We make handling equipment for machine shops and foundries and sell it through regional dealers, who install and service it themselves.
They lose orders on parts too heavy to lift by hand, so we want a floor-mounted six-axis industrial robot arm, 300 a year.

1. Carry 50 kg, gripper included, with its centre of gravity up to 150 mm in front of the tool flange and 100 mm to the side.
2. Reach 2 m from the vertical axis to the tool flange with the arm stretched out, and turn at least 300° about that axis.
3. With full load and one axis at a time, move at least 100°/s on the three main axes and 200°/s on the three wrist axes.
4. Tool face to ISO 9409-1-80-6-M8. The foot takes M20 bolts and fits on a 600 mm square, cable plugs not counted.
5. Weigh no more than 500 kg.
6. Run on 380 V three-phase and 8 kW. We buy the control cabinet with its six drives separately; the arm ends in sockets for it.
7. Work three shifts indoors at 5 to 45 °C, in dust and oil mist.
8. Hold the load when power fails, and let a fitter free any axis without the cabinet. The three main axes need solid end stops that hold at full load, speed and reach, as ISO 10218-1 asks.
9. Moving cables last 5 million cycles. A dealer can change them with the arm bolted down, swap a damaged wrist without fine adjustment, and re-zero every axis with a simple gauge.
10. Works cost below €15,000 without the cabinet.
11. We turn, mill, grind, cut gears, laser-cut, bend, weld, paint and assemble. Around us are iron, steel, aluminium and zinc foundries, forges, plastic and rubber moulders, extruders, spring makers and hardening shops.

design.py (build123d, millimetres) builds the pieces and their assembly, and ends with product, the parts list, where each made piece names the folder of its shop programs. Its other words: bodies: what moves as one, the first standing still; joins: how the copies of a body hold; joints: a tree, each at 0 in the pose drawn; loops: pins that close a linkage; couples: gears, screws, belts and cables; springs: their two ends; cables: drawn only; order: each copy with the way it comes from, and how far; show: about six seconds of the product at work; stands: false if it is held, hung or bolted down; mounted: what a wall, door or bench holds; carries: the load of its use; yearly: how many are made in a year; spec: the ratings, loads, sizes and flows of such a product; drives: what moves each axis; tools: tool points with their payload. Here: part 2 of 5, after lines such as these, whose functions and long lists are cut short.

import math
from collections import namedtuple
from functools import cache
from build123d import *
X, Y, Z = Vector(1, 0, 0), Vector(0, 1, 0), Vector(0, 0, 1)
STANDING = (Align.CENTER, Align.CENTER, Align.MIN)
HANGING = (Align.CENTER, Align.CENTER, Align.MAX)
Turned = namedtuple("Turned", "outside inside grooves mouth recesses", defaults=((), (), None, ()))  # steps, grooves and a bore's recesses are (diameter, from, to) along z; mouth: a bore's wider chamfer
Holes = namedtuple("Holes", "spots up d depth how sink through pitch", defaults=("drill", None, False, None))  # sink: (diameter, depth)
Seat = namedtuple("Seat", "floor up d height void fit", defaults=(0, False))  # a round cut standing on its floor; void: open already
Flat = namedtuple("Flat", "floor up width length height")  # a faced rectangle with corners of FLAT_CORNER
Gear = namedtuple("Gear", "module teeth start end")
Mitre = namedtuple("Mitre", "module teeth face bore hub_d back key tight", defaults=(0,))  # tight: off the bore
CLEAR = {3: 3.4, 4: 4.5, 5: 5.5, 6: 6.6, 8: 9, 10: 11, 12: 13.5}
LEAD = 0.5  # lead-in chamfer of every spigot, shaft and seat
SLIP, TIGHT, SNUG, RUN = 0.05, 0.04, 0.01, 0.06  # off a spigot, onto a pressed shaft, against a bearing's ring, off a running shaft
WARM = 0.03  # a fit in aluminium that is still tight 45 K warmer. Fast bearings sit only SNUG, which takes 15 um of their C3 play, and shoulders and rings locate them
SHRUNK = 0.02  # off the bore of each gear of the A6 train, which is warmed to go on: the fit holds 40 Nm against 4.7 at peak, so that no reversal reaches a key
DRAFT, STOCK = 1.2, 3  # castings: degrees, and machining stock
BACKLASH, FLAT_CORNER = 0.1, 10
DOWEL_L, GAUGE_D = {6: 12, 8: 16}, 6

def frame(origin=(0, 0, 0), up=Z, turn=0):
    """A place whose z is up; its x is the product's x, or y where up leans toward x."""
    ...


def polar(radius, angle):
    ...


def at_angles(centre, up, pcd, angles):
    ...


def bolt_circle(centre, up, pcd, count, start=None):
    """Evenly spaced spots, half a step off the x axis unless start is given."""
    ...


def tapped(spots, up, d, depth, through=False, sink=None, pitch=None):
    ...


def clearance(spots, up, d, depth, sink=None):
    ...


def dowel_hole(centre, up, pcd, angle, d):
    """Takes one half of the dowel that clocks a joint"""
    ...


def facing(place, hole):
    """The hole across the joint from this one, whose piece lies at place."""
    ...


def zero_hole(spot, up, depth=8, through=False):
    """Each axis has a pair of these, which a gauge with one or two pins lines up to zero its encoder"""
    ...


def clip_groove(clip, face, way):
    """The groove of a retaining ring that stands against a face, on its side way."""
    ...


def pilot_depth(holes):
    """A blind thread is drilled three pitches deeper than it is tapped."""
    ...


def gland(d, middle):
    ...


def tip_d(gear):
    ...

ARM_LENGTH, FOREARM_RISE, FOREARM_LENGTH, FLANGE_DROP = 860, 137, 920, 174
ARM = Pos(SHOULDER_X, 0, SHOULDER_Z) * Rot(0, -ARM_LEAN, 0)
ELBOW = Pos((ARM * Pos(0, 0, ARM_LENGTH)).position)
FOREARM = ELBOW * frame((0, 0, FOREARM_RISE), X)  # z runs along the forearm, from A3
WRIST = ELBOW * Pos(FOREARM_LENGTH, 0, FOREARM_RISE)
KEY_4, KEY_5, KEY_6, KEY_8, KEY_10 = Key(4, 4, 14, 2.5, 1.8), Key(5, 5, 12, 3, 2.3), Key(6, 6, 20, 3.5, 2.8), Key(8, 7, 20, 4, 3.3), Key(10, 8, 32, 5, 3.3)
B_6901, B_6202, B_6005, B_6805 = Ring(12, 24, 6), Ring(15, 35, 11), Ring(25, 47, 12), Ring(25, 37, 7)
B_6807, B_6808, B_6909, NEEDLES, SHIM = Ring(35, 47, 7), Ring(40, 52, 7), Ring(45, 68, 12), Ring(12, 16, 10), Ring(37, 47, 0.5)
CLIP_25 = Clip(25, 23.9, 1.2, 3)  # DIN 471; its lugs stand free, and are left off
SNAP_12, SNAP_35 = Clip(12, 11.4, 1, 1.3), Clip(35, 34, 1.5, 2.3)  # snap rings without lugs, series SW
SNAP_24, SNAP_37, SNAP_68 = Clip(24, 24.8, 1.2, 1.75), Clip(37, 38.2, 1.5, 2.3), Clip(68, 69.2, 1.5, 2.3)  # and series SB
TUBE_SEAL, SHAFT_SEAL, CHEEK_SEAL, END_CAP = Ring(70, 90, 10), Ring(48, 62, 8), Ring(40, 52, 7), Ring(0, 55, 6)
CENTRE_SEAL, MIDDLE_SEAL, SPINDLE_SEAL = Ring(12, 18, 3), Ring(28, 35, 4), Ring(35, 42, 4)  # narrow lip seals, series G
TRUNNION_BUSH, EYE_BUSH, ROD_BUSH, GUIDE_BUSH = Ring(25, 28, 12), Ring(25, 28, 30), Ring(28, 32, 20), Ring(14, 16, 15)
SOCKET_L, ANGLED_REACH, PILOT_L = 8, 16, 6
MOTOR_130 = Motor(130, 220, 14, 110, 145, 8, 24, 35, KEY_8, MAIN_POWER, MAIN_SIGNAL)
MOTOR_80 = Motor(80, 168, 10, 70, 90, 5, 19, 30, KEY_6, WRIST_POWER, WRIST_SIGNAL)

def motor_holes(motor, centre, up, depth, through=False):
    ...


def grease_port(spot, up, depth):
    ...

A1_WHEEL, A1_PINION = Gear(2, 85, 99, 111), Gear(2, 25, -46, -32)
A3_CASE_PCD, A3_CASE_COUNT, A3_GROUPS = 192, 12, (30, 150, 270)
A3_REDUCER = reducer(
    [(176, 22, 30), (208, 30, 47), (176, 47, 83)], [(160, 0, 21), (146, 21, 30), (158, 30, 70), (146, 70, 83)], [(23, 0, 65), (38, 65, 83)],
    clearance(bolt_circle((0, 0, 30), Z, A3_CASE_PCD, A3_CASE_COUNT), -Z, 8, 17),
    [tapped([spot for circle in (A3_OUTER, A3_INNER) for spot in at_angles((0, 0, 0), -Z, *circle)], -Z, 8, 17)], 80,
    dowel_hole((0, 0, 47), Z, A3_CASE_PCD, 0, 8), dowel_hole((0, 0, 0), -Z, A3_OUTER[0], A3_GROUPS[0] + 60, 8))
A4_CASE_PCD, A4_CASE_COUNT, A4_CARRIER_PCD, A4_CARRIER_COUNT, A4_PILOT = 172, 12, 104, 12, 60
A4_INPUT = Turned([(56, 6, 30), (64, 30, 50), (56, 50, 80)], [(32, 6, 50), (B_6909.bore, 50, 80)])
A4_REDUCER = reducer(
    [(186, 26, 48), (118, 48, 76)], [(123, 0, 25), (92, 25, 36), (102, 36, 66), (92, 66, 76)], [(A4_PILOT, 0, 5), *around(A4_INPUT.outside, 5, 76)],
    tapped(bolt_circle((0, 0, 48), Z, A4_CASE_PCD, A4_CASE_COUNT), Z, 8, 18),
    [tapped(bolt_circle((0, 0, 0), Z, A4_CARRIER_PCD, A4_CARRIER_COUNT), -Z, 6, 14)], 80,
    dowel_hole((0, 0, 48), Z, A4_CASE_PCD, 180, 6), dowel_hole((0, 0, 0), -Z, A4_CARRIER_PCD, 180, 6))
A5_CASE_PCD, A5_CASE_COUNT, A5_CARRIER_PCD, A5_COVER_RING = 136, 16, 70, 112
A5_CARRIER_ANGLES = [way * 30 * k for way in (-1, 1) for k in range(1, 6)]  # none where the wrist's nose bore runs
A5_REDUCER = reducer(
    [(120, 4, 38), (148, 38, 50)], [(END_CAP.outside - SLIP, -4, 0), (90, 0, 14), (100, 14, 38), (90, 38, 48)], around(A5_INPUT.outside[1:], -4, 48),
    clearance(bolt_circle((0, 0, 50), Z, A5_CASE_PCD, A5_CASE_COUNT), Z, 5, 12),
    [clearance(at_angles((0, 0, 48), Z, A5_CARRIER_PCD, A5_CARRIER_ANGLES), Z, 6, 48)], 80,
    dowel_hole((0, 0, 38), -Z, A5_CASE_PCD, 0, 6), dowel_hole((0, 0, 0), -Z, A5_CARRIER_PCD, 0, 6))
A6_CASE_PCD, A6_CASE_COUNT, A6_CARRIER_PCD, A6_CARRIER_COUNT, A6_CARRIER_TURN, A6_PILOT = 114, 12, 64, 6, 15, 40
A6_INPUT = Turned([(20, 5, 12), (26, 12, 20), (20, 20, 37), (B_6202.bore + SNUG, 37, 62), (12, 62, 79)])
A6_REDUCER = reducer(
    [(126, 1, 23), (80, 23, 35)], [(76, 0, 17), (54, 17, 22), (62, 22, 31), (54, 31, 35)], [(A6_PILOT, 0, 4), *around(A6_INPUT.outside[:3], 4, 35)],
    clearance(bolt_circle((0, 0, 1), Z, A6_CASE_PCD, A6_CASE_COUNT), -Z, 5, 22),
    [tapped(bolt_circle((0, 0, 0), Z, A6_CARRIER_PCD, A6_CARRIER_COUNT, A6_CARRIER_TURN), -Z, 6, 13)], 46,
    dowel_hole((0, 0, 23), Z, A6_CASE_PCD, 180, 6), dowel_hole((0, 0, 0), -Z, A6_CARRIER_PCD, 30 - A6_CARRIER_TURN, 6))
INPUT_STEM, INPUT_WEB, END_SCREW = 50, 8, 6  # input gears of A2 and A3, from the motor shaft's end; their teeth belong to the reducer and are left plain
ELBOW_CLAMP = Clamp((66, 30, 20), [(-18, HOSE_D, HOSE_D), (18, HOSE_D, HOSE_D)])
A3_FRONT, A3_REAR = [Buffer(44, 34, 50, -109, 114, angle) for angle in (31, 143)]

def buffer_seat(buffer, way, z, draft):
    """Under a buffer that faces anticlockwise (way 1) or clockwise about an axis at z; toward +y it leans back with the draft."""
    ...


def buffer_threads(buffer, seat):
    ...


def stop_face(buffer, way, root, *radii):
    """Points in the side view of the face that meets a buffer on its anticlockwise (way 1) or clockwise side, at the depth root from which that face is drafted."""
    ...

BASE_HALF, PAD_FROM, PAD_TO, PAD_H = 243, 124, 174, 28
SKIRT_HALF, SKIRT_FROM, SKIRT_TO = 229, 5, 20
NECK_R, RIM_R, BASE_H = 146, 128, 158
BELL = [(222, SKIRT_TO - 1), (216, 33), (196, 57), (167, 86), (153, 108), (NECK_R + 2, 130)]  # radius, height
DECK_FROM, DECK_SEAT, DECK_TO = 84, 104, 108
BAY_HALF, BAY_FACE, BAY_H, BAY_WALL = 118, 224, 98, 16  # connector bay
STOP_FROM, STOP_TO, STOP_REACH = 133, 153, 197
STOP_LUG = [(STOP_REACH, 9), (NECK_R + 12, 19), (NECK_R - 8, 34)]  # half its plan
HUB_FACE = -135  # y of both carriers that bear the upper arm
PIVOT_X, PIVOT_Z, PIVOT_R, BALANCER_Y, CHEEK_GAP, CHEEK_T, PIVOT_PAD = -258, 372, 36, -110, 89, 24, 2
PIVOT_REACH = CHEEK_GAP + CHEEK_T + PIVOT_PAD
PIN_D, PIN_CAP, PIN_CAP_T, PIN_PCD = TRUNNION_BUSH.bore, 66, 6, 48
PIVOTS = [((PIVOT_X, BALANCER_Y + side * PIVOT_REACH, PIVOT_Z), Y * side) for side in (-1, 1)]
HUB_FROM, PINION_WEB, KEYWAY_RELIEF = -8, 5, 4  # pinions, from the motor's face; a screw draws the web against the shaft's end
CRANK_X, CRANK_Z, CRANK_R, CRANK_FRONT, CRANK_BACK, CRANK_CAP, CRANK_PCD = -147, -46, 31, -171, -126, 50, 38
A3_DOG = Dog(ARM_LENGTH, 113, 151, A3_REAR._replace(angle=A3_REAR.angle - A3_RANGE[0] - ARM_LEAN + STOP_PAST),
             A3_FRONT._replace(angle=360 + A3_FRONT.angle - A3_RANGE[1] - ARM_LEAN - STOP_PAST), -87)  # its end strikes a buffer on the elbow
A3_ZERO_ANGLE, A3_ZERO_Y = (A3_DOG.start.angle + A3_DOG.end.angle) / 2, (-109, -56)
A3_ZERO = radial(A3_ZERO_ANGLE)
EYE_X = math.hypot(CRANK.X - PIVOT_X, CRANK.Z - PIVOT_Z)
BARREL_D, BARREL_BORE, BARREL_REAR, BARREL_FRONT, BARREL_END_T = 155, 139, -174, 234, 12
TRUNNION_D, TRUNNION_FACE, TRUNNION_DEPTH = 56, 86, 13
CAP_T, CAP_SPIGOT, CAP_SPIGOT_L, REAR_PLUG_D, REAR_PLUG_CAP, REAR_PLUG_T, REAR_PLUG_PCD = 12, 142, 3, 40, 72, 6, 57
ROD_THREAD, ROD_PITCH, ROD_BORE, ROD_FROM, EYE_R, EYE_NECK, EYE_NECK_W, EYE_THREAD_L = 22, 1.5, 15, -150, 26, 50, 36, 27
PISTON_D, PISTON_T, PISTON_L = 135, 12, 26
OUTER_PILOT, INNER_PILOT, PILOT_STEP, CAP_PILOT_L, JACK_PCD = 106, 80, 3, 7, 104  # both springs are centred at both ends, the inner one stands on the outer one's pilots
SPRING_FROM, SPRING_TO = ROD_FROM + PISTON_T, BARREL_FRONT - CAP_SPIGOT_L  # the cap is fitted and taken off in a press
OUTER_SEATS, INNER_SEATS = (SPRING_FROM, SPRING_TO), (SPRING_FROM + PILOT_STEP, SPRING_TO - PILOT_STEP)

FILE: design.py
REAR_PLUG = Turned([(REAR_PLUG_CAP, BARREL_REAR - REAR_PLUG_T, BARREL_REAR), (REAR_PLUG_D - SLIP, BARREL_REAR, BARREL_REAR + BARREL_END_T)],
                   [(GUIDE_BUSH.bore - TIGHT - RUN, BARREL_REAR - REAR_PLUG_T, BARREL_REAR + BARREL_END_T)])
REAR_PLUG_HOLES = clearance(bolt_circle((0, 0, BARREL_REAR - REAR_PLUG_T), Z, REAR_PLUG_PCD, 4), -Z, 6, REAR_PLUG_T)
ROD_TO = round(EYE_X - EYE_NECK, 2)
ROD = Turned([(ROD_THREAD, ROD_FROM, ROD_FROM + PISTON_L), (ROD_BUSH.bore - RUN, ROD_FROM + PISTON_L, ROD_TO), (ROD_THREAD, ROD_TO, ROD_TO + EYE_THREAD_L - 2)],
             [(GUIDE_BUSH.outside, ROD_FROM, ROD_FROM + GUIDE_BUSH.width), (ROD_BORE, ROD_FROM + GUIDE_BUSH.width, ROD_TO + EYE_THREAD_L - 2)],
             [(ROD_THREAD - 2.4, ROD_FROM + PISTON_L - 3, ROD_FROM + PISTON_L), (ROD_THREAD - 2.4, ROD_TO, ROD_TO + 3)])
PISTON = Turned([(PISTON_D, ROD_FROM, SPRING_FROM), (OUTER_PILOT, SPRING_FROM, INNER_SEATS[0]), (INNER_PILOT, INNER_SEATS[0], ROD_FROM + PISTON_L)], [(ROD_THREAD, ROD_FROM, ROD_FROM + PISTON_L)])
PISTON_HOLES = Holes(bolt_circle((0, 0, ROD_FROM), Z, 52, 2), -Z, 8, PISTON_L, through=True)  # for air and a pin spanner
EYE_CUTS = [Seat((0, 0, -1), Z, EYE_BUSH.outside, EYE_BUSH.width + 1, 0, True), tapped([(-EYE_NECK, 0, EYE_BUSH.width / 2)], -X, ROD_THREAD, EYE_THREAD_L, pitch=ROD_PITCH)]
PISTON_LOCK = tapped([(INNER_PILOT / 2, 0, INNER_SEATS[0] + 4)], X, 5, (INNER_PILOT - ROD_THREAD) / 2 + 1, True)  # set screws lock both ends of the rod
EYE_LOCK = tapped([(12 - EYE_NECK, -EYE_NECK_W / 2 - 3, EYE_BUSH.width / 2)], -Y, 5, (EYE_NECK_W - ROD_THREAD) / 2 + 4, True)
TRUNNION_PIN = Turned([(PIN_D - SLIP, TRUNNION_FACE - TRUNNION_DEPTH + 0.2 - PIVOT_REACH, 0), (PIN_CAP, 0, PIN_CAP_T)])
TRUNNION_PIN_HOLES = clearance(bolt_circle((0, 0, PIN_CAP_T), Z, PIN_PCD, 6, 0), Z, 5, PIN_CAP_T, (9.5, 3))
DRAW_THREAD = tapped([(0, 0, PIN_CAP_T)], Z, 6, 12)  # in each pivot pin, for a puller
CLIP_Z = CRANK_FRONT - BALANCER_Y - EYE_BUSH.width / 2 - 0.3
CRANK_PIN = Turned([(PIN_D - SLIP, CLIP_Z - 4, 0), (CRANK_CAP, 0, PIN_CAP_T)], (), [clip_groove(CLIP_25, CLIP_Z, -1)])
CRANK_PIN_HOLES = clearance(bolt_circle((0, 0, PIN_CAP_T), Z, CRANK_PCD, 8, 0), Z, 4, PIN_CAP_T, (8, 3))
PIVOT_PLACES = [frame(centre, up) for centre, up in PIVOTS]
CRANK_AT = ARM * frame((CRANK_X, CRANK_FRONT, CRANK_Z), -Y)

# ---------------------------------------------------------------- elbow: x runs along the forearm from A3

A3_AT = ELBOW * frame((0, HUB_FACE, 0), Y)
ELBOW_RING_R, ELBOW_FACE, ELBOW_BACK, ELBOW_PAD, ELBOW_PAD_HALF, ELBOW_PARTING = 112, HUB_FACE + A3_REDUCER.case.outside[1][2], -42, -24, 69, -48
A3_MOTOR_AT = ELBOW * frame((0, ELBOW_PAD, 0), Y)
BOX_REAR, BOX_FRONT, BOX_TOP, BOX_BOTTOM, BOX_HALF, BOX_NOSE, BOX_MOUTH = 90, 172, 212, 60, 126, 178, 112
BOX_SECTION = [(BOX_HALF, 230), (-BOX_HALF, 230), (-BOX_HALF, 112), (-86, 87), (-86, 40), (40, 40), (BOX_HALF, 112)]  # y, z
ROOM_FROM, ROOM_TO, WEB_FACE, WEB_BACK = 102, 159, -84, 28
WEB = [(70, -78, 12), (132, 10, 40), (166, 80, 5), (72, 80, 8)]
WEB_POCKET = [(126, 40, 5), (126, -4, 5), (152, 18, 5), (154, 40, 5)]
WEB_HOLLOW = [(92, 46, 6), (92, -40, 6), (150, 16, 6), (152, 46, 6)]
ELBOW_CROWN, A3_LUG_BORE, A3_LUG_ROOT, A3_LUG_TIP = 114, 212, 100, A3_FRONT.y - A3_FRONT.length / 2
ELBOW_WEDGE = [(8, 80), (BOX_REAR + 6, 80), (BOX_REAR + 6, ELBOW_CROWN + 2), (8, ELBOW_RING_R - 2)]  # runs from the ring's top into the box
A3_LUGS = [[*stop_face(A3_REAR, -1, ELBOW_PARTING, A3_LUG_ROOT, A3_DOG.outer), (-92, ELBOW_CROWN + 2), (-12, ELBOW_CROWN + 2), (-12, 90)],  # the rear one has a long foot, the box backs the front one
           [*stop_face(A3_FRONT, 1, ELBOW_PARTING, A3_LUG_ROOT, A3_DOG.outer), (106, ELBOW_CROWN), (BOX_REAR, ELBOW_CROWN), polar(A3_LUG_ROOT, 58)]]
LUG_SEAT = buffer_seat(A3_FRONT, -1, 0, -DRAFT)
LUG_THREADS = buffer_threads(A3_FRONT, LUG_SEAT)
BUFFER_ROOM = [polar(ELBOW_RING_R - 4, 15), polar(162, 15), polar(158, 40), polar(ELBOW_RING_R - 4, 48)]  # under the box
SHAFT_WHEEL_TEETH, PINION_TEETH, PINION_HUB, SIDE_MOTOR_ANGLE = 53, 32, 36, 15
A5_WHEEL, A4_WHEEL = Gear(2, SHAFT_WHEEL_TEETH, 124, 138), Gear(2, SHAFT_WHEEL_TEETH, 142, 156)
A5_PINION, A4_PINION = [Gear(2, PINION_TEETH, BOX_REAR - wheel.end - 1, BOX_REAR - wheel.start + 1) for wheel in (A5_WHEEL, A4_WHEEL)]
SIDE_MOTOR_R = A5_WHEEL.module * (SHAFT_WHEEL_TEETH + PINION_TEETH) / 2
A4_MOTOR_YZ, A5_MOTOR_YZ = polar(SIDE_MOTOR_R, 180 - SIDE_MOTOR_ANGLE), polar(SIDE_MOTOR_R, SIDE_MOTOR_ANGLE)
WRIST_MOTOR_SPOTS = [(BOX_REAR, y, FOREARM_RISE + z) for y, z in (A4_MOTOR_YZ, A5_MOTOR_YZ, (0, 0))]
A4_MOTOR_AT, A5_MOTOR_AT, A6_MOTOR_AT = [ELBOW * frame(spot, -X) for spot in WRIST_MOTOR_SPOTS]
GEAR_ROOM = [(0, 0, 59), (*A5_MOTOR_YZ, 37), (*A4_MOTOR_YZ, 37)]
REAR_FLANGE_D, REAR_PCD, REAR_COUNT, COUPLING_SCREW_X = 146, 130, 16, 110
# A bent strip carries the hoses' clamp and, beyond it, the splitter. The clamp's mouth is 119 behind the arm's back, which leaves the hoses
# room to turn when the forearm is raised, and the plugs see no bending
BRACKET_FACE, BRACKET_T, BRACKET_W, BRACKET_BEND, BRACKET_CORNER, BRACKET_TOE, BRACKET_SCREWS = ELBOW_BACK - 2, 6, 40, 8, 4, -73, [(-83, -10), (-93, 10)]
SPLITTER_X, SPLITTER_Y, SPLITTER_Z, SPLITTER_SIZE, SPLITTER_SCREWS, SPLITTER_SCREWS_IN, ELBOW_CLAMP_Y = -167, 65, 48, (40, 72, 50), (-11, 11), 12, 0
BRACKET_WALL, BRACKET_H = SPLITTER_X + SPLITTER_SIZE[0] / 2, SPLITTER_Y + 2 * SPLITTER_SCREWS_IN - BRACKET_FACE
SPLITTER_HOSES = [v for v, _, _ in ELBOW_CLAMP.grooves]
SPLITTER_AT = ELBOW * frame((SPLITTER_X, SPLITTER_Y, SPLITTER_Z), -Y)
HOSE_SOCKETS = [SPLITTER_AT * Pos(0, v) for v in SPLITTER_HOSES]
BRACKET_AT = ELBOW * frame((0, BRACKET_FACE, SPLITTER_Z), Y)
ELBOW_CLAMP_AT = ELBOW * Location(Plane((BRACKET_WALL, ELBOW_CLAMP_Y, SPLITTER_Z), x_dir=Z, z_dir=-X))
BRACKET_HOLES = clearance([(x, v, BRACKET_T) for x, v in BRACKET_SCREWS], Z, 6, BRACKET_T)
SPLITTER_HOLES = clearance([(BRACKET_WALL + BRACKET_T, v, SPLITTER_Y + SPLITTER_SCREWS_IN - BRACKET_FACE) for v in SPLITTER_SCREWS], X, 4, BRACKET_T)
ELBOW_CLAMP_THREAD = tapped([(BRACKET_WALL, 0, ELBOW_CLAMP_Y - BRACKET_FACE)], -X, 6, BRACKET_T, True)
ELBOW_GREASE = [grease_port((COUPLING_SCREW_X, 0, BOX_TOP - 1), Z, 19), grease_port((131, -BOX_HALF, 156), -Y, 10), grease_port((2.5 - ELBOW_RING_R, ELBOW_FACE + 36, -22), -X, 28)]
MOTOR_FACES = [(FOREARM_RISE + z - MOTOR_80.frame / 2 - 1, half) for z, half in ((round(A5_MOTOR_YZ[1]), BOX_HALF + FLAT_CORNER + 2), (0, MOTOR_80.frame / 2 + 1))]  # lower edge, half width
FOREARM_DOWEL = dowel_hole((0, 0, BOX_NOSE), -Z, REAR_PCD, 0, 6)
ELBOW_ZERO = zero_hole(Y * A3_ZERO_Y[1] + A3_ZERO * ELBOW_RING_R, A3_ZERO)
ELBOW_CLAMP_HOLES = Holes(at_angles((0, ELBOW_FACE, 0), -Y, A3_CASE_PCD, (75, 105, 255, 285)), -Y, 6.8, ELBOW_BACK - ELBOW_FACE + 1, through=True)  # four threads, all clear of the grease port, are drilled through to hold it on the machine
WRIST_MOTOR_HOLES = tapped([hole for spot in WRIST_MOTOR_SPOTS for hole in bolt_circle(spot, -X, MOTOR_80.pcd, 4)], -X, MOTOR_80.screw, 15)
ELBOW_CUTS = [
    Seat((0, ELBOW_FACE, 0), -Y, A3_LUG_BORE - 2, STOCK, A3_REDUCER.case.outside[2][0] - 10),
    Seat((0, ELBOW_FACE + 38, 0), -Y, A3_REDUCER.case.outside[2][0] + SLIP, 38, A3_REDUCER.case.outside[2][0] - 10, True),
    tapped(bolt_circle((0, ELBOW_FACE, 0), -Y, A3_CASE_PCD, A3_CASE_COUNT), -Y, 8, 20),
    ELBOW_CLAMP_HOLES,
    Flat((0, ELBOW_PAD, 0), Y, 2 * ELBOW_PAD_HALF + 2, 2 * ELBOW_PAD_HALF + 2, STOCK),
    Seat((0, ELBOW_FACE + 38, 0), Y, MOTOR_130.pilot + SLIP, ELBOW_PAD - ELBOW_FACE - 38, MOTOR_130.pilot - 2 * STOCK - 2, True),
    motor_holes(MOTOR_130, (0, ELBOW_PAD, 0), Y, 15),
    Flat((BRACKET_TOE - 17, BRACKET_FACE, SPLITTER_Z), Y, 40, BRACKET_W + 12, STOCK),
    tapped([(x, BRACKET_FACE, SPLITTER_Z - v) for x, v in BRACKET_SCREWS], Y, 6, 12),
    *[Flat((BOX_REAR - FLAT_CORNER - 0.5, 0, floor), Z, 2 * FLAT_CORNER + 1, 2 * (half + FLAT_CORNER), top - floor) for (floor, half), top in zip(MOTOR_FACES, (BOX_TOP, MOTOR_FACES[0][0]))],
    *[Seat(Vector(spot) + X * (ROOM_FROM + 1 - BOX_REAR), -X, MOTOR_80.pilot + SLIP, ROOM_FROM + 1 - BOX_REAR, MOTOR_80.pilot - 2 * STOCK, True) for spot in WRIST_MOTOR_SPOTS],
    WRIST_MOTOR_HOLES,
    Seat((BOX_NOSE, 0, FOREARM_RISE), X, REAR_FLANGE_D + 2, STOCK, BOX_MOUTH - 2 * STOCK),
    Seat((ROOM_TO - 1, 0, FOREARM_RISE), X, BOX_MOUTH, BOX_NOSE - ROOM_TO + 1, BOX_MOUTH - 2 * STOCK, True),
    tapped(bolt_circle((BOX_NOSE, 0, FOREARM_RISE), X, REAR_PCD, REAR_COUNT), X, 6, 14),
    *ELBOW_GREASE,
    facing(frame((0, HUB_FACE, 0), Y), A3_REDUCER.case_dowel),
    facing(frame((0, 0, FOREARM_RISE), X), FOREARM_DOWEL),
    ELBOW_ZERO,
    LUG_THREADS,
]

# ---------------------------------------------------------------- forearm and its three shafts: z runs from A3

FOREARM_D, FOREARM_BORE, REAR_FLANGE_TO, COLLAR_FROM, COLLAR_TO, COLLAR_D, COLLAR_PCD, COLLAR_COUNT = 106, 86, 196, 602, 646, 156, 138, 12
FOREARM_BOSSES, FOREARM_BOSS_D, FOREARM_BOSS_TOP = (289, 509), 26, 60
COLLAR_PAD, COLLAR_PAD_TOP = (30, 20), 82
A4_FACE, A4_BEARING_AT, HOUSING_FLANGE_T = 740, 188, 10
A4_CASE_AT = A4_FACE - A4_REDUCER.case.outside[0][2]
A4_AT = ELBOW * frame((A4_FACE, 0, FOREARM_RISE), -X)
SEAL_AT = A4_BEARING_AT + B_6909.width
FOREARM_REAR = Turned([(BOX_MOUTH - SLIP, BOX_NOSE - 8, BOX_NOSE), (REAR_FLANGE_D, BOX_NOSE, REAR_FLANGE_TO)],
                      [(B_6909.outside - SNUG, BOX_NOSE - 8, SEAL_AT), (SHAFT_SEAL.outside, SEAL_AT, SEAL_AT + SHAFT_SEAL.width), (54, SEAL_AT + SHAFT_SEAL.width, SEAL_AT + 16)],
                      [gland(BOX_MOUTH, BOX_NOSE - 4)], recesses=[clip_groove(SNAP_68, A4_BEARING_AT, -1)])
FOREARM_SOCKET = Seat((0, 0, COLLAR_TO - 8), Z, BOX_MOUTH, 8, BOX_MOUTH - 2 * STOCK, True)

REAR_HOLES = clearance(bolt_circle((0, 0, REAR_FLANGE_TO), Z, REAR_PCD, REAR_COUNT), Z, 6, REAR_FLANGE_TO - BOX_NOSE)
COLLAR_HOLES = clearance(bolt_circle((0, 0, COLLAR_FROM), Z, COLLAR_PCD, COLLAR_COUNT), -Z, 8, COLLAR_TO - COLLAR_FROM)
COLLAR_DOWEL = dowel_hole((0, 0, COLLAR_TO), Z, COLLAR_PCD, 0, 6)
FOREARM_HOLES = [REAR_HOLES, COLLAR_HOLES, tapped([(0, FOREARM_BOSS_TOP, z) for z in FOREARM_BOSSES], Y, 6, 9), FOREARM_DOWEL, COLLAR_DOWEL]
A4_SEAT_FROM = A4_CASE_AT - 36
COLLAR_SEAL_AT = A4_SEAT_FROM - SHAFT_SEAL.width - 1
A4_HOUSING = Turned([(BOX_MOUTH - SLIP, COLLAR_TO - 6, COLLAR_TO), (COLLAR_D, COLLAR_TO, A4_CASE_AT - HOUSING_FLANGE_T), (A4_REDUCER.case.outside[0][0], A4_CASE_AT - HOUSING_FLANGE_T, A4_CASE_AT)],
                    [(54, COLLAR_TO - 6, COLLAR_SEAL_AT), (SHAFT_SEAL.outside, COLLAR_SEAL_AT, A4_SEAT_FROM), (A4_REDUCER.case.outside[1][0] + SLIP, A4_SEAT_FROM, A4_CASE_AT)])
HOUSING_HOLES = clearance(bolt_circle((0, 0, A4_CASE_AT - HOUSING_FLANGE_T), Z, A4_CASE_PCD, A4_CASE_COUNT), -Z, 8, HOUSING_FLANGE_T)
HOUSING_GREASE = [grease_port((0, way * COLLAR_D / 2, COLLAR_TO + 13), Y * way, 21) for way in (1, -1)]
HOUSING_JIG_HOLES = [HOUSING_HOLES, tapped(bolt_circle((0, 0, COLLAR_TO), Z, COLLAR_PCD, COLLAR_COUNT), -Z, 8, 19), facing(Pos(), COLLAR_DOWEL),
                     facing(FOREARM.inverse() * A4_AT, A4_REDUCER.case_dowel), zero_hole((A4_REDUCER.case.outside[0][0] / 2, 0, A4_CASE_AT - HOUSING_FLANGE_T / 2), X)]
BIG_MITRE, SMALL_MITRE = Mitre(2, 24, 8, 25, 34, 44, KEY_5), Mitre(1.5, 20, 6, 12, 22, 27, KEY_4, SHRUNK)
MITRE_SHAFT_END, SMALL_SHAFT_END, BIG_KEY_AT, SMALL_KEY_AT = 28, 10, 36, 19.5  # from the cone's apex
MITRE_LOCKS = {mitre: tapped([(0, mitre.hub_d / 2, z)], Y, 4, (mitre.hub_d - mitre.bore) / 2 + 1, True) for mitre, z in ((BIG_MITRE, 32), (SMALL_MITRE, 22))}
# The wrist holds both of its input gears on a spindle of its own, and comes off as one unit. The A5 shaft slides in that spindle and the A6 shaft
# in the spline of its motor's coupling, so that neither the forearm's length nor its warming (0.35) reaches a mesh
# Lip seals close both ends of both gaps between the three shafts, and the gap round the spindle; an O-ring closes the spindle's socket.
# The elbow's gear room, the A4 reducer and the wrist's head so keep their own grease
FACE_GAP = 2  # between faces that turn against each other
REAR_BEARING_AT, A4_SHAFT_SHOULDER = A4_WHEEL.end + 6, A4_FACE - A4_INPUT.outside[-1][2]
REAR_SHOULDER = REAR_BEARING_AT + B_6805.width
A4_SHAFT_FROM, A5_SHAFT_FROM, MOTOR_SHAFT_TO = REAR_BEARING_AT - 4, A5_WHEEL.end + 4, BOX_REAR + MOTOR_80.shaft_l
SPLINE, SPLINE_PLAY, SPLINE_NECK = Gear(0.5, 20, MOTOR_SHAFT_TO + 2, MOTOR_SHAFT_TO + 14), 0.03, 8.5  # involute; 8 MPa at peak torque with half its teeth bearing
SPINDLE_FROM, SPINDLE_TO, SPINDLE_SOCKET, SPINDLE_D = A4_FACE - 2, FOREARM_LENGTH - MITRE_SHAFT_END, 24, 36
SOCKET_TO = SPINDLE_FROM + SPINDLE_SOCKET
LAND_FROM = SOCKET_TO + KEYWAY_RELIEF
TAIL_BEARING_AT, INNER_BEARING_AT, NOSE_BEARING_AT = SPINDLE_FROM + 5, LAND_FROM + 13, FOREARM_LENGTH - BIG_MITRE.back - B_6005.width
TAIL_SHOULDER, INNER_SHOULDER = TAIL_BEARING_AT + B_6807.width, INNER_BEARING_AT + B_6901.width
A4_SHAFT_TO, A5_SHAFT_TO, A6_SHAFT_TO, A6_NECK_TO = A4_SHAFT_SHOULDER + 29, LAND_FROM + 9, FOREARM_LENGTH - SMALL_SHAFT_END, A5_SHAFT_FROM - 1
MIDDLE_SEALS_AT = REAR_SHOULDER + MIDDLE_SEAL.width + 0.5, A4_SHAFT_TO - MIDDLE_SEAL.width - 0.5  # their backs, rear and front
CENTRE_SEALS_AT = A5_SHAFT_FROM + CENTRE_SEAL.width + 2, INNER_SHOULDER + 3
CENTRE_SEAT_TO, LAND_LEAD = CENTRE_SEALS_AT[1] + CENTRE_SEAL.width, 2  # a cone of that length leads the O-ring into the spindle
SPINDLE_SEAL_AT = TAIL_SHOULDER + SPINDLE_SEAL.width + 1
A4_SHAFT = Turned([(B_6909.bore + SNUG, A4_SHAFT_FROM, SEAL_AT), (SHAFT_SEAL.bore, SEAL_AT, SEAL_AT + 11), (50, SEAL_AT + 11, COLLAR_SEAL_AT - 3),
                   (SHAFT_SEAL.bore, COLLAR_SEAL_AT - 3, A4_SHAFT_SHOULDER), (B_6909.bore - SLIP, A4_SHAFT_SHOULDER, A4_SHAFT_TO)],
                  [(B_6805.outside + SNUG, A4_SHAFT_FROM, REAR_SHOULDER),  # the pressed wheel closes this seat onto the 6805, which loses 11 um of its 13 to 28 in all
                   (MIDDLE_SEAL.outside, REAR_SHOULDER, MIDDLE_SEALS_AT[0]), (33, *MIDDLE_SEALS_AT), (MIDDLE_SEAL.outside, MIDDLE_SEALS_AT[1], A4_SHAFT_TO)],
                  mouth=0.3, recesses=[clip_groove(SNAP_37, REAR_BEARING_AT, -1)])
A5_SHAFT = Turned([(B_6805.bore + SNUG, A5_SHAFT_FROM, REAR_SHOULDER), (MIDDLE_SEAL.bore, REAR_SHOULDER, MIDDLE_SEALS_AT[0] + 4), (30, MIDDLE_SEALS_AT[0] + 4, MIDDLE_SEALS_AT[1] - 4),
                   (MIDDLE_SEAL.bore, MIDDLE_SEALS_AT[1] - 4, SPINDLE_FROM - 3), (B_6805.bore - SLIP, SPINDLE_FROM - 3, SOCKET_TO), (B_6901.outside - 2 * SLIP, SOCKET_TO, A5_SHAFT_TO)],
                  [(CENTRE_SEAL.outside, A5_SHAFT_FROM, CENTRE_SEALS_AT[0]), (16, CENTRE_SEALS_AT[0], A5_SHAFT_TO)], [gland(B_6901.outside, (LAND_FROM + A5_SHAFT_TO) / 2)])
SPINDLE = Turned([(B_6807.bore + SNUG, SPINDLE_FROM, SPINDLE_SEAL_AT + 2), (SPINDLE_D, SPINDLE_SEAL_AT + 2, INNER_BEARING_AT + 25),
                  (30, INNER_BEARING_AT + 25, NOSE_BEARING_AT), (B_6005.bore + SNUG, NOSE_BEARING_AT, SPINDLE_TO)],
                 [(B_6805.bore, SPINDLE_FROM, LAND_FROM), (B_6901.outside - SNUG, LAND_FROM, INNER_SHOULDER), (CENTRE_SEAL.outside, INNER_SHOULDER, CENTRE_SEAT_TO),
                  (15, CENTRE_SEAT_TO, SPINDLE_TO - NEEDLES.width), (NEEDLES.outside - 3 * SNUG, SPINDLE_TO - NEEDLES.width, SPINDLE_TO)],
                 [clip_groove(SNAP_35, TAIL_BEARING_AT, -1)], recesses=[(30.5, SOCKET_TO, LAND_FROM), clip_groove(SNAP_24, INNER_BEARING_AT, -1)])
A6_SHAFT = Turned([(tip_d(SPLINE), SPLINE.start, A6_NECK_TO), (NEEDLES.bore, A6_NECK_TO, A6_SHAFT_TO)], (),  # on three supports it whirls at 4,800 rpm, and runs at 2,950
                  [(SPLINE_NECK, SPLINE.end, A6_NECK_TO), clip_groove(SNAP_12, INNER_BEARING_AT, -1), clip_groove(SNAP_12, INNER_SHOULDER, 1)])
TUBE_KEY = KEY_6._replace(length=14)
A4_KEYS, A5_KEYS, SPINDLE_KEYS = (A4_BEARING_AT - 8, A4_SHAFT_SHOULDER + 14), (REAR_BEARING_AT - 7, SPINDLE_FROM + SPINDLE_SOCKET / 2), (FOREARM_LENGTH - BIG_KEY_AT,)
A6_KEYS = (FOREARM_LENGTH - SMALL_KEY_AT,)
COUPLING_FROM, COUPLING_SHOULDER, COUPLING_TO = BOX_REAR + PILOT_L + FACE_GAP, A5_WHEEL.start - FACE_GAP, SPLINE.end + 2
COUPLING = Turned([(32, COUPLING_FROM, COUPLING_SHOULDER), (20, COUPLING_SHOULDER, COUPLING_TO)],
                  [(MOTOR_80.shaft_d, COUPLING_FROM, MOTOR_SHAFT_TO), (SPLINE.module * (SPLINE.teeth - 2), MOTOR_SHAFT_TO, COUPLING_TO)],
                  recesses=[(26, MOTOR_SHAFT_TO - KEYWAY_RELIEF, MOTOR_SHAFT_TO - 1)])


def pinion_blank(gear, hub_d):
    return Turned([(tip_d(gear), gear.start, gear.end), (hub_d, gear.end, HUB_FROM)])


def pinion_cuts(gear, motor):
    """The blind bore, the relief in which its keyway ends, and the end screw's hole."""
    floor, counterbore = (0, 0, -motor.shaft_l), -motor.shaft_l - PINION_WEB - gear.start
    relief_d = math.ceil(2 * math.hypot(motor.shaft_d / 2 + motor.key.in_hub, motor.key.width / 2))
    return [Seat(floor, Z, motor.shaft_d, motor.shaft_l + HUB_FROM, 0, True), Seat((0, 0, 1 - motor.shaft_l), Z, relief_d, KEYWAY_RELIEF - 1),
            clearance([(0, 0, gear.start)], -Z, END_SCREW, counterbore + PINION_WEB, (11, counterbore))]


A1_PINION_BLANK, A4_PINION_BLANK, A5_PINION_BLANK = pinion_blank(A1_PINION, 40), pinion_blank(A4_PINION, PINION_HUB), pinion_blank(A5_PINION, PINION_HUB)
A4_WHEEL_BLANK = Turned([(tip_d(A4_WHEEL), A4_WHEEL.start, A4_WHEEL.end), (60, A4_WHEEL.end, A4_BEARING_AT - 4), (53, A4_BEARING_AT - 4, A4_BEARING_AT)], [(B_6909.bore - 2 * SNUG, A4_WHEEL.start, A4_BEARING_AT)])
A5_WHEEL_BLANK = Turned([(tip_d(A5_WHEEL), A5_WHEEL.start, A5_WHEEL.end), (38, A5_WHEEL.end, A4_SHAFT_FROM - 1), (32, A4_SHAFT_FROM - 1, REAR_BEARING_AT)], [(B_6805.bore - SNUG, A5_WHEEL.start, REAR_BEARING_AT)])

# ---------------------------------------------------------------- wrist, about its centre, with the flange pointing down

CONE_FLANGE_FROM, CONE_FLANGE_T, CONE_ROOT, CONE_TIP, CONE_BORE = A4_FACE - FOREARM_LENGTH, 14, 83, 67, 40
HEAD_R, HEAD_HALF, SLEEVE_NOSE, CAP_AT = 45, 42, 34, 29
CONE_FLANGE = Turned([(A4_PILOT - SLIP, CONE_FLANGE_FROM - 4, CONE_FLANGE_FROM), (A4_REDUCER.carrier.outside[0][0], CONE_FLANGE_FROM, CONE_FLANGE_FROM + CONE_FLANGE_T)])
CONE_HOLES = clearance(bolt_circle((CONE_FLANGE_FROM + CONE_FLANGE_T, 0, 0), X, A4_CARRIER_PCD, A4_CARRIER_COUNT), X, 6, CONE_FLANGE_T)
NOSE_BORES = [Seat((-BIG_MITRE.back, 0, 0), X, END_CAP.outside, BIG_MITRE.back + HEAD_R + 1, CONE_BORE),  # a shim behind the bearing sets the mesh
              Seat((NOSE_BEARING_AT - SHIM.width - FOREARM_LENGTH, 0, 0), X, B_6005.outside - SNUG, B_6005.width + SHIM.width, CONE_BORE, True)]
TAIL_BORES = [Seat((floor - FOREARM_LENGTH, 0, 0), -X, d, floor - mouth, CONE_BORE, True)
              for d, mouth, floor in ((B_6807.outside - SNUG, A4_FACE - 4, TAIL_SHOULDER), (SPINDLE_SEAL.outside, TAIL_SHOULDER, SPINDLE_SEAL_AT))]
A5_AT, A5_ZERO = WRIST * frame((0, -HEAD_HALF, 0), -Y), polar(32, 45)
HEAD_GREASE = grease_port((0, 0, HEAD_R), Z, HEAD_R - END_CAP.outside / 2 + 1)
HEAD_DOWEL = facing(WRIST.inverse() * A5_AT, A5_REDUCER.carrier_dowel)
WRIST_BODY_JIG_HOLES = [CONE_HOLES, facing(WRIST.inverse() * A4_AT, A4_REDUCER.carrier_dowel), zero_hole((CONE_FLANGE_FROM + CONE_FLANGE_T / 2, CONE_FLANGE.outside[1][0] / 2, 0), Y)]
WRIST_BODY_CUTS = [
    *[Seat((0, side * HEAD_HALF, 0), Y * side, 2 * HEAD_R + 2, STOCK + 2) for side in (-1, 1)],
    Seat((0, SMALL_MITRE.back - 4, 0), -Y, END_CAP.outside, HEAD_HALF + SMALL_MITRE.back - 4, 0, True),
    tapped(at_angles((0, -HEAD_HALF, 0), -Y, A5_CARRIER_PCD, A5_CARRIER_ANGLES), -Y, 6, 14),
    Seat((0, SMALL_MITRE.back - 5, 0), Y, SLEEVE_NOSE, HEAD_HALF - SMALL_MITRE.back + 5, 0, True),
    HEAD_DOWEL,
    zero_hole((A5_ZERO[0], HEAD_HALF, A5_ZERO[1]), Y),
    HEAD_GREASE,
]
DISC_R, FORK_HALF, DISC_FACE, GEAR_FACE = 74, 45, -HEAD_HALF - A5_REDUCER.case.outside[0][2], 65
CROSS_DROP, THROAT_D, THROAT_FROM, THROAT_TO, WAIST_D, WAIST_FROM, WAIST_TO = 72, 128, -88, -104, 106, -111, -123
DISC = [(0, 0, DISC_R), (-50, -84, 6), (52, -84, 6)]
GEAR_CHEEK = [(0, 0, 38), (-26, -95, 8), (26, -95, 8)]
BRIDGE = [(-48, -96), (48, -96), (48, -68), (10, -49), (-10, -49), (-48, -68)]
GEAR_COVER_T, GEAR_COVER_ROOM, GEAR_COVER_WIDTH = 32, 22, 44
GEAR_COVER_SCREWS = [(0, 32), *[(side * x, z) for x, z in ((32, 0), (29, -48), (22, -95)) for side in (-1, 1)]]
THROAT_SPIGOT, THROAT_PCD, THROAT_COUNT, RING_PCD, RING_COUNT = 44, 117, 16, 94, 12
TRANSFER = Gear(1.5, 24, GEAR_FACE + 4, GEAR_FACE + 14)
THROAT_DOWEL = dowel_hole((0, 0, THROAT_TO), Z, 72, 270, 6)
BRIDGE_GREASE = grease_port((BRIDGE[1][0], 0, -CROSS_DROP - 5), X, BRIDGE[1][0] - SLEEVE_NOSE / 2 + 1)
TILT_CUTS = [
    Seat((0, DISC_FACE, 0), -Y, 2 * DISC_R + 30, STOCK, A5_REDUCER.case.outside[0][0] - 10),
    Seat((0, -FORK_HALF + 1, 0), -Y, A5_REDUCER.case.outside[0][0] + SLIP, 1 - FORK_HALF - DISC_FACE, A5_REDUCER.case.outside[0][0] - 10, True),
    tapped(bolt_circle((0, DISC_FACE, 0), -Y, A5_CASE_PCD, A5_CASE_COUNT), -Y, 5, 13),
    Flat((0, GEAR_FACE, -33), Y, 82, 146, STOCK),
    Seat((0, GEAR_FACE - B_6808.width - CHEEK_SEAL.width, 0), Y, B_6808.outside - WARM, B_6808.width + CHEEK_SEAL.width, 0, True),
    Seat((0, FORK_HALF - 1, 0), Y, B_6808.bore + 4, GEAR_FACE - B_6808.width - CHEEK_SEAL.width - FORK_HALF + 1),
    Seat((0, HEAD_HALF, -CROSS_DROP), Y, B_6808.bore + SLIP, GEAR_FACE - HEAD_HALF, 0, True),
    Seat((0, -SLEEVE_NOSE / 2 - 2, -CROSS_DROP), Y, SLEEVE_NOSE, HEAD_HALF + SLEEVE_NOSE / 2 + 2, 0, True),
    Holes([(0, GEAR_FACE, -CROSS_DROP / 2)], Y, B_6901.bore, 13, "ream"),
    tapped([(x, GEAR_FACE, z) for x, z in GEAR_COVER_SCREWS], Y, 4, 10),
    Seat((0, 0, THROAT_TO), -Z, THROAT_D + 30, STOCK),
    Seat((0, 0, THROAT_TO + 5), -Z, THROAT_SPIGOT, 5, 0, True),
    Seat((0, 0, -CROSS_DROP), -Z, SLEEVE_NOSE, -THROAT_TO - 5 - CROSS_DROP),
    tapped(bolt_circle((0, 0, THROAT_TO), -Z, THROAT_PCD, THROAT_COUNT), -Z, 4, 10.5),
    facing(Pos(), THROAT_DOWEL),
    facing(WRIST.inverse() * A5_AT, A5_REDUCER.case_dowel),
    zero_hole((A5_ZERO[0], GEAR_FACE, A5_ZERO[1]), Y, GEAR_FACE - FORK_HALF, True),
    BRIDGE_GREASE,
]
DISC_COVER = Turned([(2 * DISC_R, 0, 7), (124, 7, 13)], [(104, 0, 8)])
DISC_COVER_HOLES = clearance(bolt_circle((0, 0, 7), Z, A5_CASE_PCD, A5_CASE_COUNT), Z, 5, 7)
OUTLET_D, OUTLET_PLUG_L = 6, 5  # flush plugs, taken out to let the old grease go
DISC_OUTLET = tapped([(0, -A5_CARRIER_PCD / 2, DISC_COVER.outside[1][2])], Z, OUTLET_D, OUTLET_PLUG_L, True)
DISC_COVER_AT = A5_AT * Pos(0, 0, A5_REDUCER.case.outside[1][2])
GEAR_COVER_AT = WRIST * frame((0, GEAR_FACE + GEAR_COVER_T, 0), -Y)
GEAR_COVER_HOLES = clearance([(x, z, 0) for x, z in GEAR_COVER_SCREWS], -Z, 4, GEAR_COVER_T)
GEAR_COVER_GREASE = [grease_port((0, z, 0), -Z, GEAR_COVER_T - GEAR_COVER_ROOM) for z in (12, -12 - CROSS_DROP)]
GEAR_COVER_CUTS = [GEAR_COVER_HOLES, *GEAR_COVER_GREASE, Holes([(*A5_ZERO, 0)], -Z, CLEAR[GAUGE_D], GEAR_COVER_T, through=True)]
SLEEVE_TO, TRANSFER_HUB_TO = TRANSFER.start - 1, TRANSFER.end + 4
# Only the turning ring of each 6901 is pressed, which takes 8 um of its 11 to 25. The seat in the sleeve's nose is ground wide, as pressing the sleeve in closes it by 0.014
SLEEVE = Turned([(SLEEVE_NOSE + TIGHT, SMALL_MITRE.back, HEAD_HALF), (B_6808.bore + SNUG, HEAD_HALF, SLEEVE_TO)],
                [(B_6901.outside + 2 * SNUG, SMALL_MITRE.back, SMALL_MITRE.back + B_6901.width), (20, SMALL_MITRE.back + B_6901.width, SLEEVE_TO - B_6901.width), (B_6901.outside, SLEEVE_TO - B_6901.width, SLEEVE_TO)])
CROSS_SHAFT = Turned([(SMALL_MITRE.bore, SMALL_SHAFT_END, SMALL_MITRE.back), (B_6901.bore + SNUG, SMALL_MITRE.back, SLEEVE_TO), (SMALL_MITRE.bore, SLEEVE_TO, TRANSFER_HUB_TO + 3)], (),
                     [clip_groove(SNAP_12, TRANSFER_HUB_TO, 1)])
CROSS_KEYS = SMALL_KEY_AT, (SLEEVE_TO + TRANSFER_HUB_TO) / 2
TRANSFER_BLANK = Turned([(18, SLEEVE_TO, TRANSFER.start), (tip_d(TRANSFER), TRANSFER.start, TRANSFER.end), (24, TRANSFER.end, TRANSFER_HUB_TO)], [(SMALL_MITRE.bore - SHRUNK, SLEEVE_TO, TRANSFER_HUB_TO)])
IDLER_BEARINGS_AT = TRANSFER.start, TRANSFER.start + B_6901.width + 2
IDLER_TO = IDLER_BEARINGS_AT[1] + B_6901.width
IDLER_BLANK = Turned([(tip_d(TRANSFER), TRANSFER.start, TRANSFER.end), (30, TRANSFER.end, IDLER_TO)],
                     [(B_6901.outside - SNUG, TRANSFER.start, TRANSFER.start + B_6901.width), (21, TRANSFER.start + B_6901.width, IDLER_BEARINGS_AT[1]), (B_6901.outside - SNUG, IDLER_BEARINGS_AT[1], IDLER_TO)])
IDLER_PIN = Turned([(B_6901.bore + WARM, GEAR_FACE - 11, GEAR_FACE), (15, GEAR_FACE, TRANSFER.start), (B_6901.bore, TRANSFER.start, IDLER_TO + 3)], (), [clip_groove(SNAP_12, IDLER_TO, 1)])
UPPER_CROSS, IDLER_AT, LOWER_CROSS = [WRIST * frame((0, 0, -CROSS_DROP * k / 2), Y) for k in range(3)]
CROSS_TURN = 180 / SMALL_MITRE.teeth
A6_FACE = -161
A6_BEARING_AT = A6_FACE + A6_INPUT.outside[3][1]
A6_AT = WRIST * Pos(0, 0, A6_FACE)
A6_SPIGOT, A6_SEAT = A6_REDUCER.case.outside[1][0], A6_FACE + A6_REDUCER.case.outside[0][2]
THROAT = Turned([(A6_SPIGOT, WAIST_TO - 2, WAIST_TO), (WAIST_D, WAIST_TO, WAIST_FROM), (THROAT_D, WAIST_FROM, THROAT_TO), (THROAT_SPIGOT - SLIP, THROAT_TO, THROAT_TO + 4)],
                [(B_6202.outside - SNUG, WAIST_TO - 2, A6_BEARING_AT + B_6202.width), (33, A6_BEARING_AT + B_6202.width, THROAT_TO + 4)])
THROAT_HOLES = clearance(bolt_circle((0, 0, WAIST_FROM), -Z, THROAT_PCD, THROAT_COUNT), -Z, 4, THROAT_TO - WAIST_FROM)
RING_DOWEL, A6_ZERO = dowel_hole((0, 0, WAIST_TO), -Z, RING_PCD, 0, 6), Vector(polar(1, 120))
THROAT_CUTS = [THROAT_HOLES, tapped(bolt_circle((0, 0, WAIST_TO), -Z, RING_PCD, RING_COUNT), -Z, 5, 12), THROAT_DOWEL, RING_DOWEL]
SEAT_RING = Turned([(A6_REDUCER.case.outside[0][0], A6_SEAT, WAIST_TO)], [(A6_SPIGOT + SLIP, A6_SEAT, WAIST_TO)])
SEAT_RING_HOLES = clearance(bolt_circle((0, 0, A6_SEAT), -Z, RING_PCD, RING_COUNT), -Z, 5, WAIST_TO - A6_SEAT, (9.5, 5.5))
SEAT_RING_CUTS = [SEAT_RING_HOLES, tapped(bolt_circle((0, 0, A6_SEAT), -Z, A6_CASE_PCD, A6_CASE_COUNT), -Z, 5, WAIST_TO - A6_SEAT, True), facing(Pos(0, 0, A6_FACE), A6_REDUCER.case_dowel)]
SEAT_RING_JIG_HOLES = [facing(Pos(), RING_DOWEL), zero_hole(A6_ZERO * SEAT_RING.outside[0][0] / 2 + Z * (A6_SEAT + WAIST_TO) / 2, A6_ZERO)]
TOOL_PCD = 80  # ISO 9409-1-80-6-M8
TOOL_FLANGE = Turned([(100, -FLANGE_DROP, A6_FACE), (A6_PILOT - SLIP, A6_FACE, A6_FACE + 3)], [(50, -FLANGE_DROP, 6 - FLANGE_DROP)])
TOOL_FLANGE_HOLES = clearance(bolt_circle((0, 0, -FLANGE_DROP), Z, A6_CARRIER_PCD, A6_CARRIER_COUNT, A6_CARRIER_TURN), -Z, 6, FLANGE_DROP + A6_FACE, (11, 6.5))
FLANGE_OUTLET = tapped([(0, 0, TOOL_FLANGE.inside[0][2])], -Z, OUTLET_D, TOOL_FLANGE.outside[1][2] - TOOL_FLANGE.inside[0][2], True)
TOOL_FLANGE_JIG_HOLES = [FLANGE_OUTLET, facing(Pos(0, 0, A6_FACE), A6_REDUCER.carrier_dowel), zero_hole(A6_ZERO * TOOL_FLANGE.outside[0][0] / 2 + Z * (A6_FACE - FLANGE_DROP) / 2, A6_ZERO)]
TOOL_FLANGE_CUTS = [TOOL_FLANGE_HOLES, tapped(bolt_circle((0, 0, -FLANGE_DROP), Z, TOOL_PCD, 6), -Z, 8, FLANGE_DROP + A6_FACE, True),
                    Holes([(TOOL_PCD / 2, 0, -FLANGE_DROP)], -Z, 8, FLANGE_DROP + A6_FACE, "ream", through=True)]

# ---------------------------------------------------------------- sketches and features that many pieces share


def tangents(circles):
    """For each circle of an outline: where the outline meets it, its middle there, and where it leaves."""
    runs = []
    for (x0, y0, r0), (x1, y1, r1) in zip(circles, [*circles[1:], circles[0]]):
        out = math.atan2(y1 - y0, x1 - x0) - math.acos((r0 - r1) / math.hypot(x1 - x0, y1 - y0))
        runs.append(out)
    arcs = []
    for k, (x, y, r) in enumerate(circles):
        first, last = runs[k - 1], runs[k]
        sweep = (last - first) % math.tau if r > 0 else -((first - last) % math.tau)
        arcs.append([(x + r * math.cos(a), y + r * math.sin(a)) for a in (first, first + sweep / 2, last)])
    return arcs


def outline(circles, plane=Plane.XY):
    arcs = tangents(circles)
    with BuildSketch(plane) as sketch:
        with BuildLine():
            for arc, following in zip(arcs, [*arcs[1:], arcs[0]]):
                ThreePointArc(*arc)
                Line(arc[2], following[0])
        make_face()
    return sketch.sketch


def polygon(points, plane=Plane.XY, radius=0):
    with BuildSketch(plane) as sketch:
        turning = sum(a[0] * b[1] - a[1] * b[0] for a, b in zip(points, [*points[1:], points[0]]))
        Polygon(*(points if turning > 0 else points[::-1]), align=None)
        if radius:
            fillet(sketch.vertices(), radius)
    return sketch.sketch


def disc(x, y, radius, plane=Plane.XY):
    with BuildSketch(plane) as sketch:
        with Locations((x, y)):
            Circle(radius)
    return sketch.sketch


def oblong(x, y, width, height, radius):
    """A rectangle with round corners, as an outline."""
    return [(x + u * (width / 2 - radius), y + v * (height / 2 - radius), radius) for u, v in ((-1, -1), (1, -1), (1, 1), (-1, 1))]


def side(y):
    """The side view's plane at that depth: x across, z up."""
    return Plane.XZ.offset(-y)


def drawn(sketch, *depths, mode=Mode.ADD, draft=DRAFT):
    """Extrudes a side view to each depth y, narrowing with draft."""
    face = sketch.faces()[0]
    for y in depths:
        toward = face if (y - face.center().Y) * face.normal_at().Y > 0 else -face
        extrude(toward, abs(y - face.center().Y), taper=draft, mode=mode)


def stepped(steps, inward, most=LEAD):
    """The edge of turned steps as (radius, z), with a lead-in on every outer corner."""
    points, way = [], -1 if inward else 1
    for k, (d, start, end) in enumerate(steps):
        for z, other, along in ((start, k - 1, 1), (end, k + 1, -1)):
            drop = way * (d - steps[other][0]) / 2 if 0 <= other < len(steps) else 2 * most
            lead = min(most, drop / 2, (end - start) / 3)
            corner = [(d / 2 - way * lead, z), (d / 2, z + along * lead)] if lead > 0.2 else [(d / 2, z)]
            points += corner[::along]
    return points


def turn(shape, axis=Axis.Z):
    """Revolves a turned shape, with its bores and grooves."""
    plane = Plane.XZ if axis == Axis.Z else Plane.YX
    start, end = shape.outside[0][1], shape.outside[-1][2]
    inside = stepped(shape.inside, True, shape.mouth or LEAD) if shape.inside else [(0, start), (0, end)]
    if shape.inside and shape.inside[-1][2] < end:
        d, _, floor = shape.inside[-1]
        inside = [*inside[:-2], (d / 2, floor), (0, floor), (0, end)]
    revolve(polygon([*stepped(shape.outside, False), *inside[::-1]], plane), axis)
    for d, a, b in shape.grooves:
        crown = max(step[0] for step in shape.outside if step[1] < b and step[2] > a) / 2 + 0.01
        revolve(polygon([(d / 2, a), (crown, a), (crown, b), (d / 2, b)], plane), axis, mode=Mode.SUBTRACT)
    for d, a, b in shape.recesses:
        revolve(polygon([(0, a), (d / 2, a), (d / 2, b), (0, b)], plane), axis, mode=Mode.SUBTRACT)


def machine(*cuts):
    """Takes away faces, seats and holes."""
    for cut in cuts:
        if isinstance(cut, Flat):
            extrude(outline(oblong(0, 0, cut.width, cut.length, FLAT_CORNER), Plane(frame(cut.floor, cut.up))), cut.height, mode=Mode.SUBTRACT)
        elif isinstance(cut, Seat):
            with Locations(frame(cut.floor, cut.up)):
                Cylinder(cut.d / 2, cut.height, align=STANDING, mode=Mode.SUBTRACT)
                if cut.fit:
                    with Locations((0, 0, cut.height)):
                        Cone(cut.d / 2, cut.d / 2 + LEAD, LEAD, align=HANGING, mode=Mode.SUBTRACT)
        else:
            with Locations(*[frame(spot, cut.up) for spot in cut.spots]):
                Cylinder(cut.d / 2, cut.depth, align=HANGING, mode=Mode.SUBTRACT)
                if cut.how == "tap" and not cut.through:
                    Cylinder((cut.d - cut.pitch) / 2, pilot_depth(cut), align=HANGING, mode=Mode.SUBTRACT)
                if cut.sink:
                    Cylinder(cut.sink[0] / 2, 2 * cut.sink[1], mode=Mode.SUBTRACT)


def key_plane(d, key, z):
    return Plane((d / 2 - key.in_shaft, 0, z), x_dir=Z, z_dir=X)


def key_shape(d, key, z, mode):
    """A key, or its seat, on the +x side of a shaft."""
    with BuildSketch(key_plane(d, key, z)) as slot:
        SlotOverall(key.length, key.width)
    extrude(slot.sketch, key.height, mode=mode)


def hub_keyway(bore, key, start, end):
    with Locations((0, 0, start)):
        Box(bore / 2 + key.in_hub, key.width, end - start, align=(Align.MIN, Align.CENTER, Align.MIN), mode=Mode.SUBTRACT)


def half_tooth(module, teeth, radius, play=BACKLASH):
    """Half the angle that a 20 degree involute tooth takes up at that radius."""
    pitch_r, pressure = module * teeth / 2, math.radians(20)
    roll = math.acos(min(1, pitch_r * math.cos(pressure) / radius))
    return (math.pi * module / 2 - play) / (2 * pitch_r) + math.tan(pressure) - pressure - math.tan(roll) + roll


def tooth_flank(gear, beyond, play):
    """Radii from a tooth's root outward, each with half its angle there."""
    pitch_r = gear.module * gear.teeth / 2
    root, tip = pitch_r - 1.25 * gear.module, pitch_r + gear.module + beyond
    return [(r, math.degrees(half_tooth(gear.module, gear.teeth, r, play))) for r in (root + (tip - root) * k / 4 for k in range(5))]


def spur_outline(gear, beyond=0, play=BACKLASH):
    """Involute teeth, the first on +x; their flanks may run on beyond the tips."""
    flank = tooth_flank(gear, beyond, play)
    root, tip = flank[0][0], flank[-1][0]
    step = 360 / gear.teeth
    with BuildSketch(Plane.XY.offset(gear.start)) as sketch:
        with BuildLine():
            for k in range(gear.teeth):
                rising, falling = [[polar(r, k * step + way * half) for r, half in flank] for way in (-1, 1)]
                Spline(*rising)
                ThreePointArc(rising[-1], polar(tip, k * step), falling[-1])
                Spline(*falling[::-1])
                Line(falling[0], polar(root, (k + 1) * step - flank[0][1]))
        make_face()
    return sketch.sketch


def tooth_gaps(gear, play=BACKLASH):
    with BuildSketch(Plane.XY.offset(gear.start)) as gaps:
        Circle(tip_d(gear) / 2 + 1)
        add(spur_outline(gear, 0.15 * gear.module, play).moved(Pos(0, 0, -gear.start)), mode=Mode.SUBTRACT)
    return gaps.sketch


def spur_gear(blank, gear, key=None):
    """Only the bore is ground after hardening; the flanks stay as hobbed"""
    with BuildPart() as part:
        turn(blank)
        extrude(tooth_gaps(gear), gear.end - gear.start, mode=Mode.SUBTRACT)
        if key:
            hub_keyway(blank.inside[0][0], key, blank.inside[0][1], blank.inside[-1][2])
    return part.part


def pinion(blank, gear, motor):
    with BuildPart() as part:
        add(spur_gear(blank, gear))
        machine(*pinion_cuts(gear, motor))
        hub_keyway(motor.shaft_d, motor.key, KEYWAY_RELIEF - motor.shaft_l, HUB_FROM)
    return part.part


def turned(shape, *cuts):
    with BuildPart() as part:
        turn(shape)
        machine(*cuts)
    return part.part

def diameter_at(shape, z):
    return next(d for d, start, end in shape.outside if start <= z <= end)


def keyed_shaft(shape, key, places):
    with BuildPart() as shaft:
        turn(shape)
        for z in places:
            key_shape(diameter_at(shape, z), key, z, Mode.SUBTRACT)
    return shaft.part


def finished(body, room, cuts):
    """A casting less its cores and all that is machined off."""
    with BuildPart() as part:
        add(body)
        add(room, mode=Mode.SUBTRACT)
        machine(*cuts)
    return part.part


# ---------------------------------------------------------------- base


@cache
def base_body():
    pad = [(PAD_FROM, BASE_HALF), (PAD_FROM, PAD_TO - 30), (PAD_TO - 30, PAD_FROM), (BASE_HALF, PAD_FROM), (BASE_HALF, PAD_TO), (PAD_TO, BASE_HALF)]
    parting = Plane.XY.offset(SKIRT_FROM)
    with BuildPart() as base:
        with BuildSketch(Plane.XZ):
            with BuildLine():
                Spline(*BELL)
                Polyline(BELL[-1], (NECK_R, BASE_H), (RIM_R + 1, BASE_H), (RIM_R - 1, DECK_TO), (0, DECK_TO), (0, BELL[0][1]), BELL[0])
            make_face()
        revolve(axis=Axis.Z)
        fillet(base.edges().filter_by(GeomType.CIRCLE).filter_by(lambda e: abs(e.radius - RIM_R + 1) < 0.01 or abs(e.radius - NECK_R) < 0.01), 4)
        skirt = [polar(math.hypot(SKIRT_HALF, PAD_TO - 10), 90 * k + way * math.degrees(math.atan2(PAD_TO - 10, SKIRT_HALF))) for k in range(4) for way in (-1, 1)]
        extrude(polygon(skirt, parting), SKIRT_TO - SKIRT_FROM, taper=3)
        for k in range(4):
            foot = polygon(pad, parting.rotated((0, 0, 90 * k)), 5)
            extrude(foot, PAD_H - SKIRT_FROM, taper=3)
            extrude(-foot.faces()[0], SKIRT_FROM + STOCK, taper=3)
        extrude(outline(oblong(0, (BAY_FACE + STOCK + 1 + 100) / 2, 2 * BAY_HALF + 2, BAY_FACE + STOCK + 1 - 100, 8), parting), BAY_H - SKIRT_FROM, taper=DRAFT)
        extrude(polygon([*STOP_LUG, *[(x, -y) for x, y in STOP_LUG[::-1]]], Plane.XY.offset(STOP_FROM), 4), STOP_TO - STOP_FROM, taper=DRAFT)
    return base.part
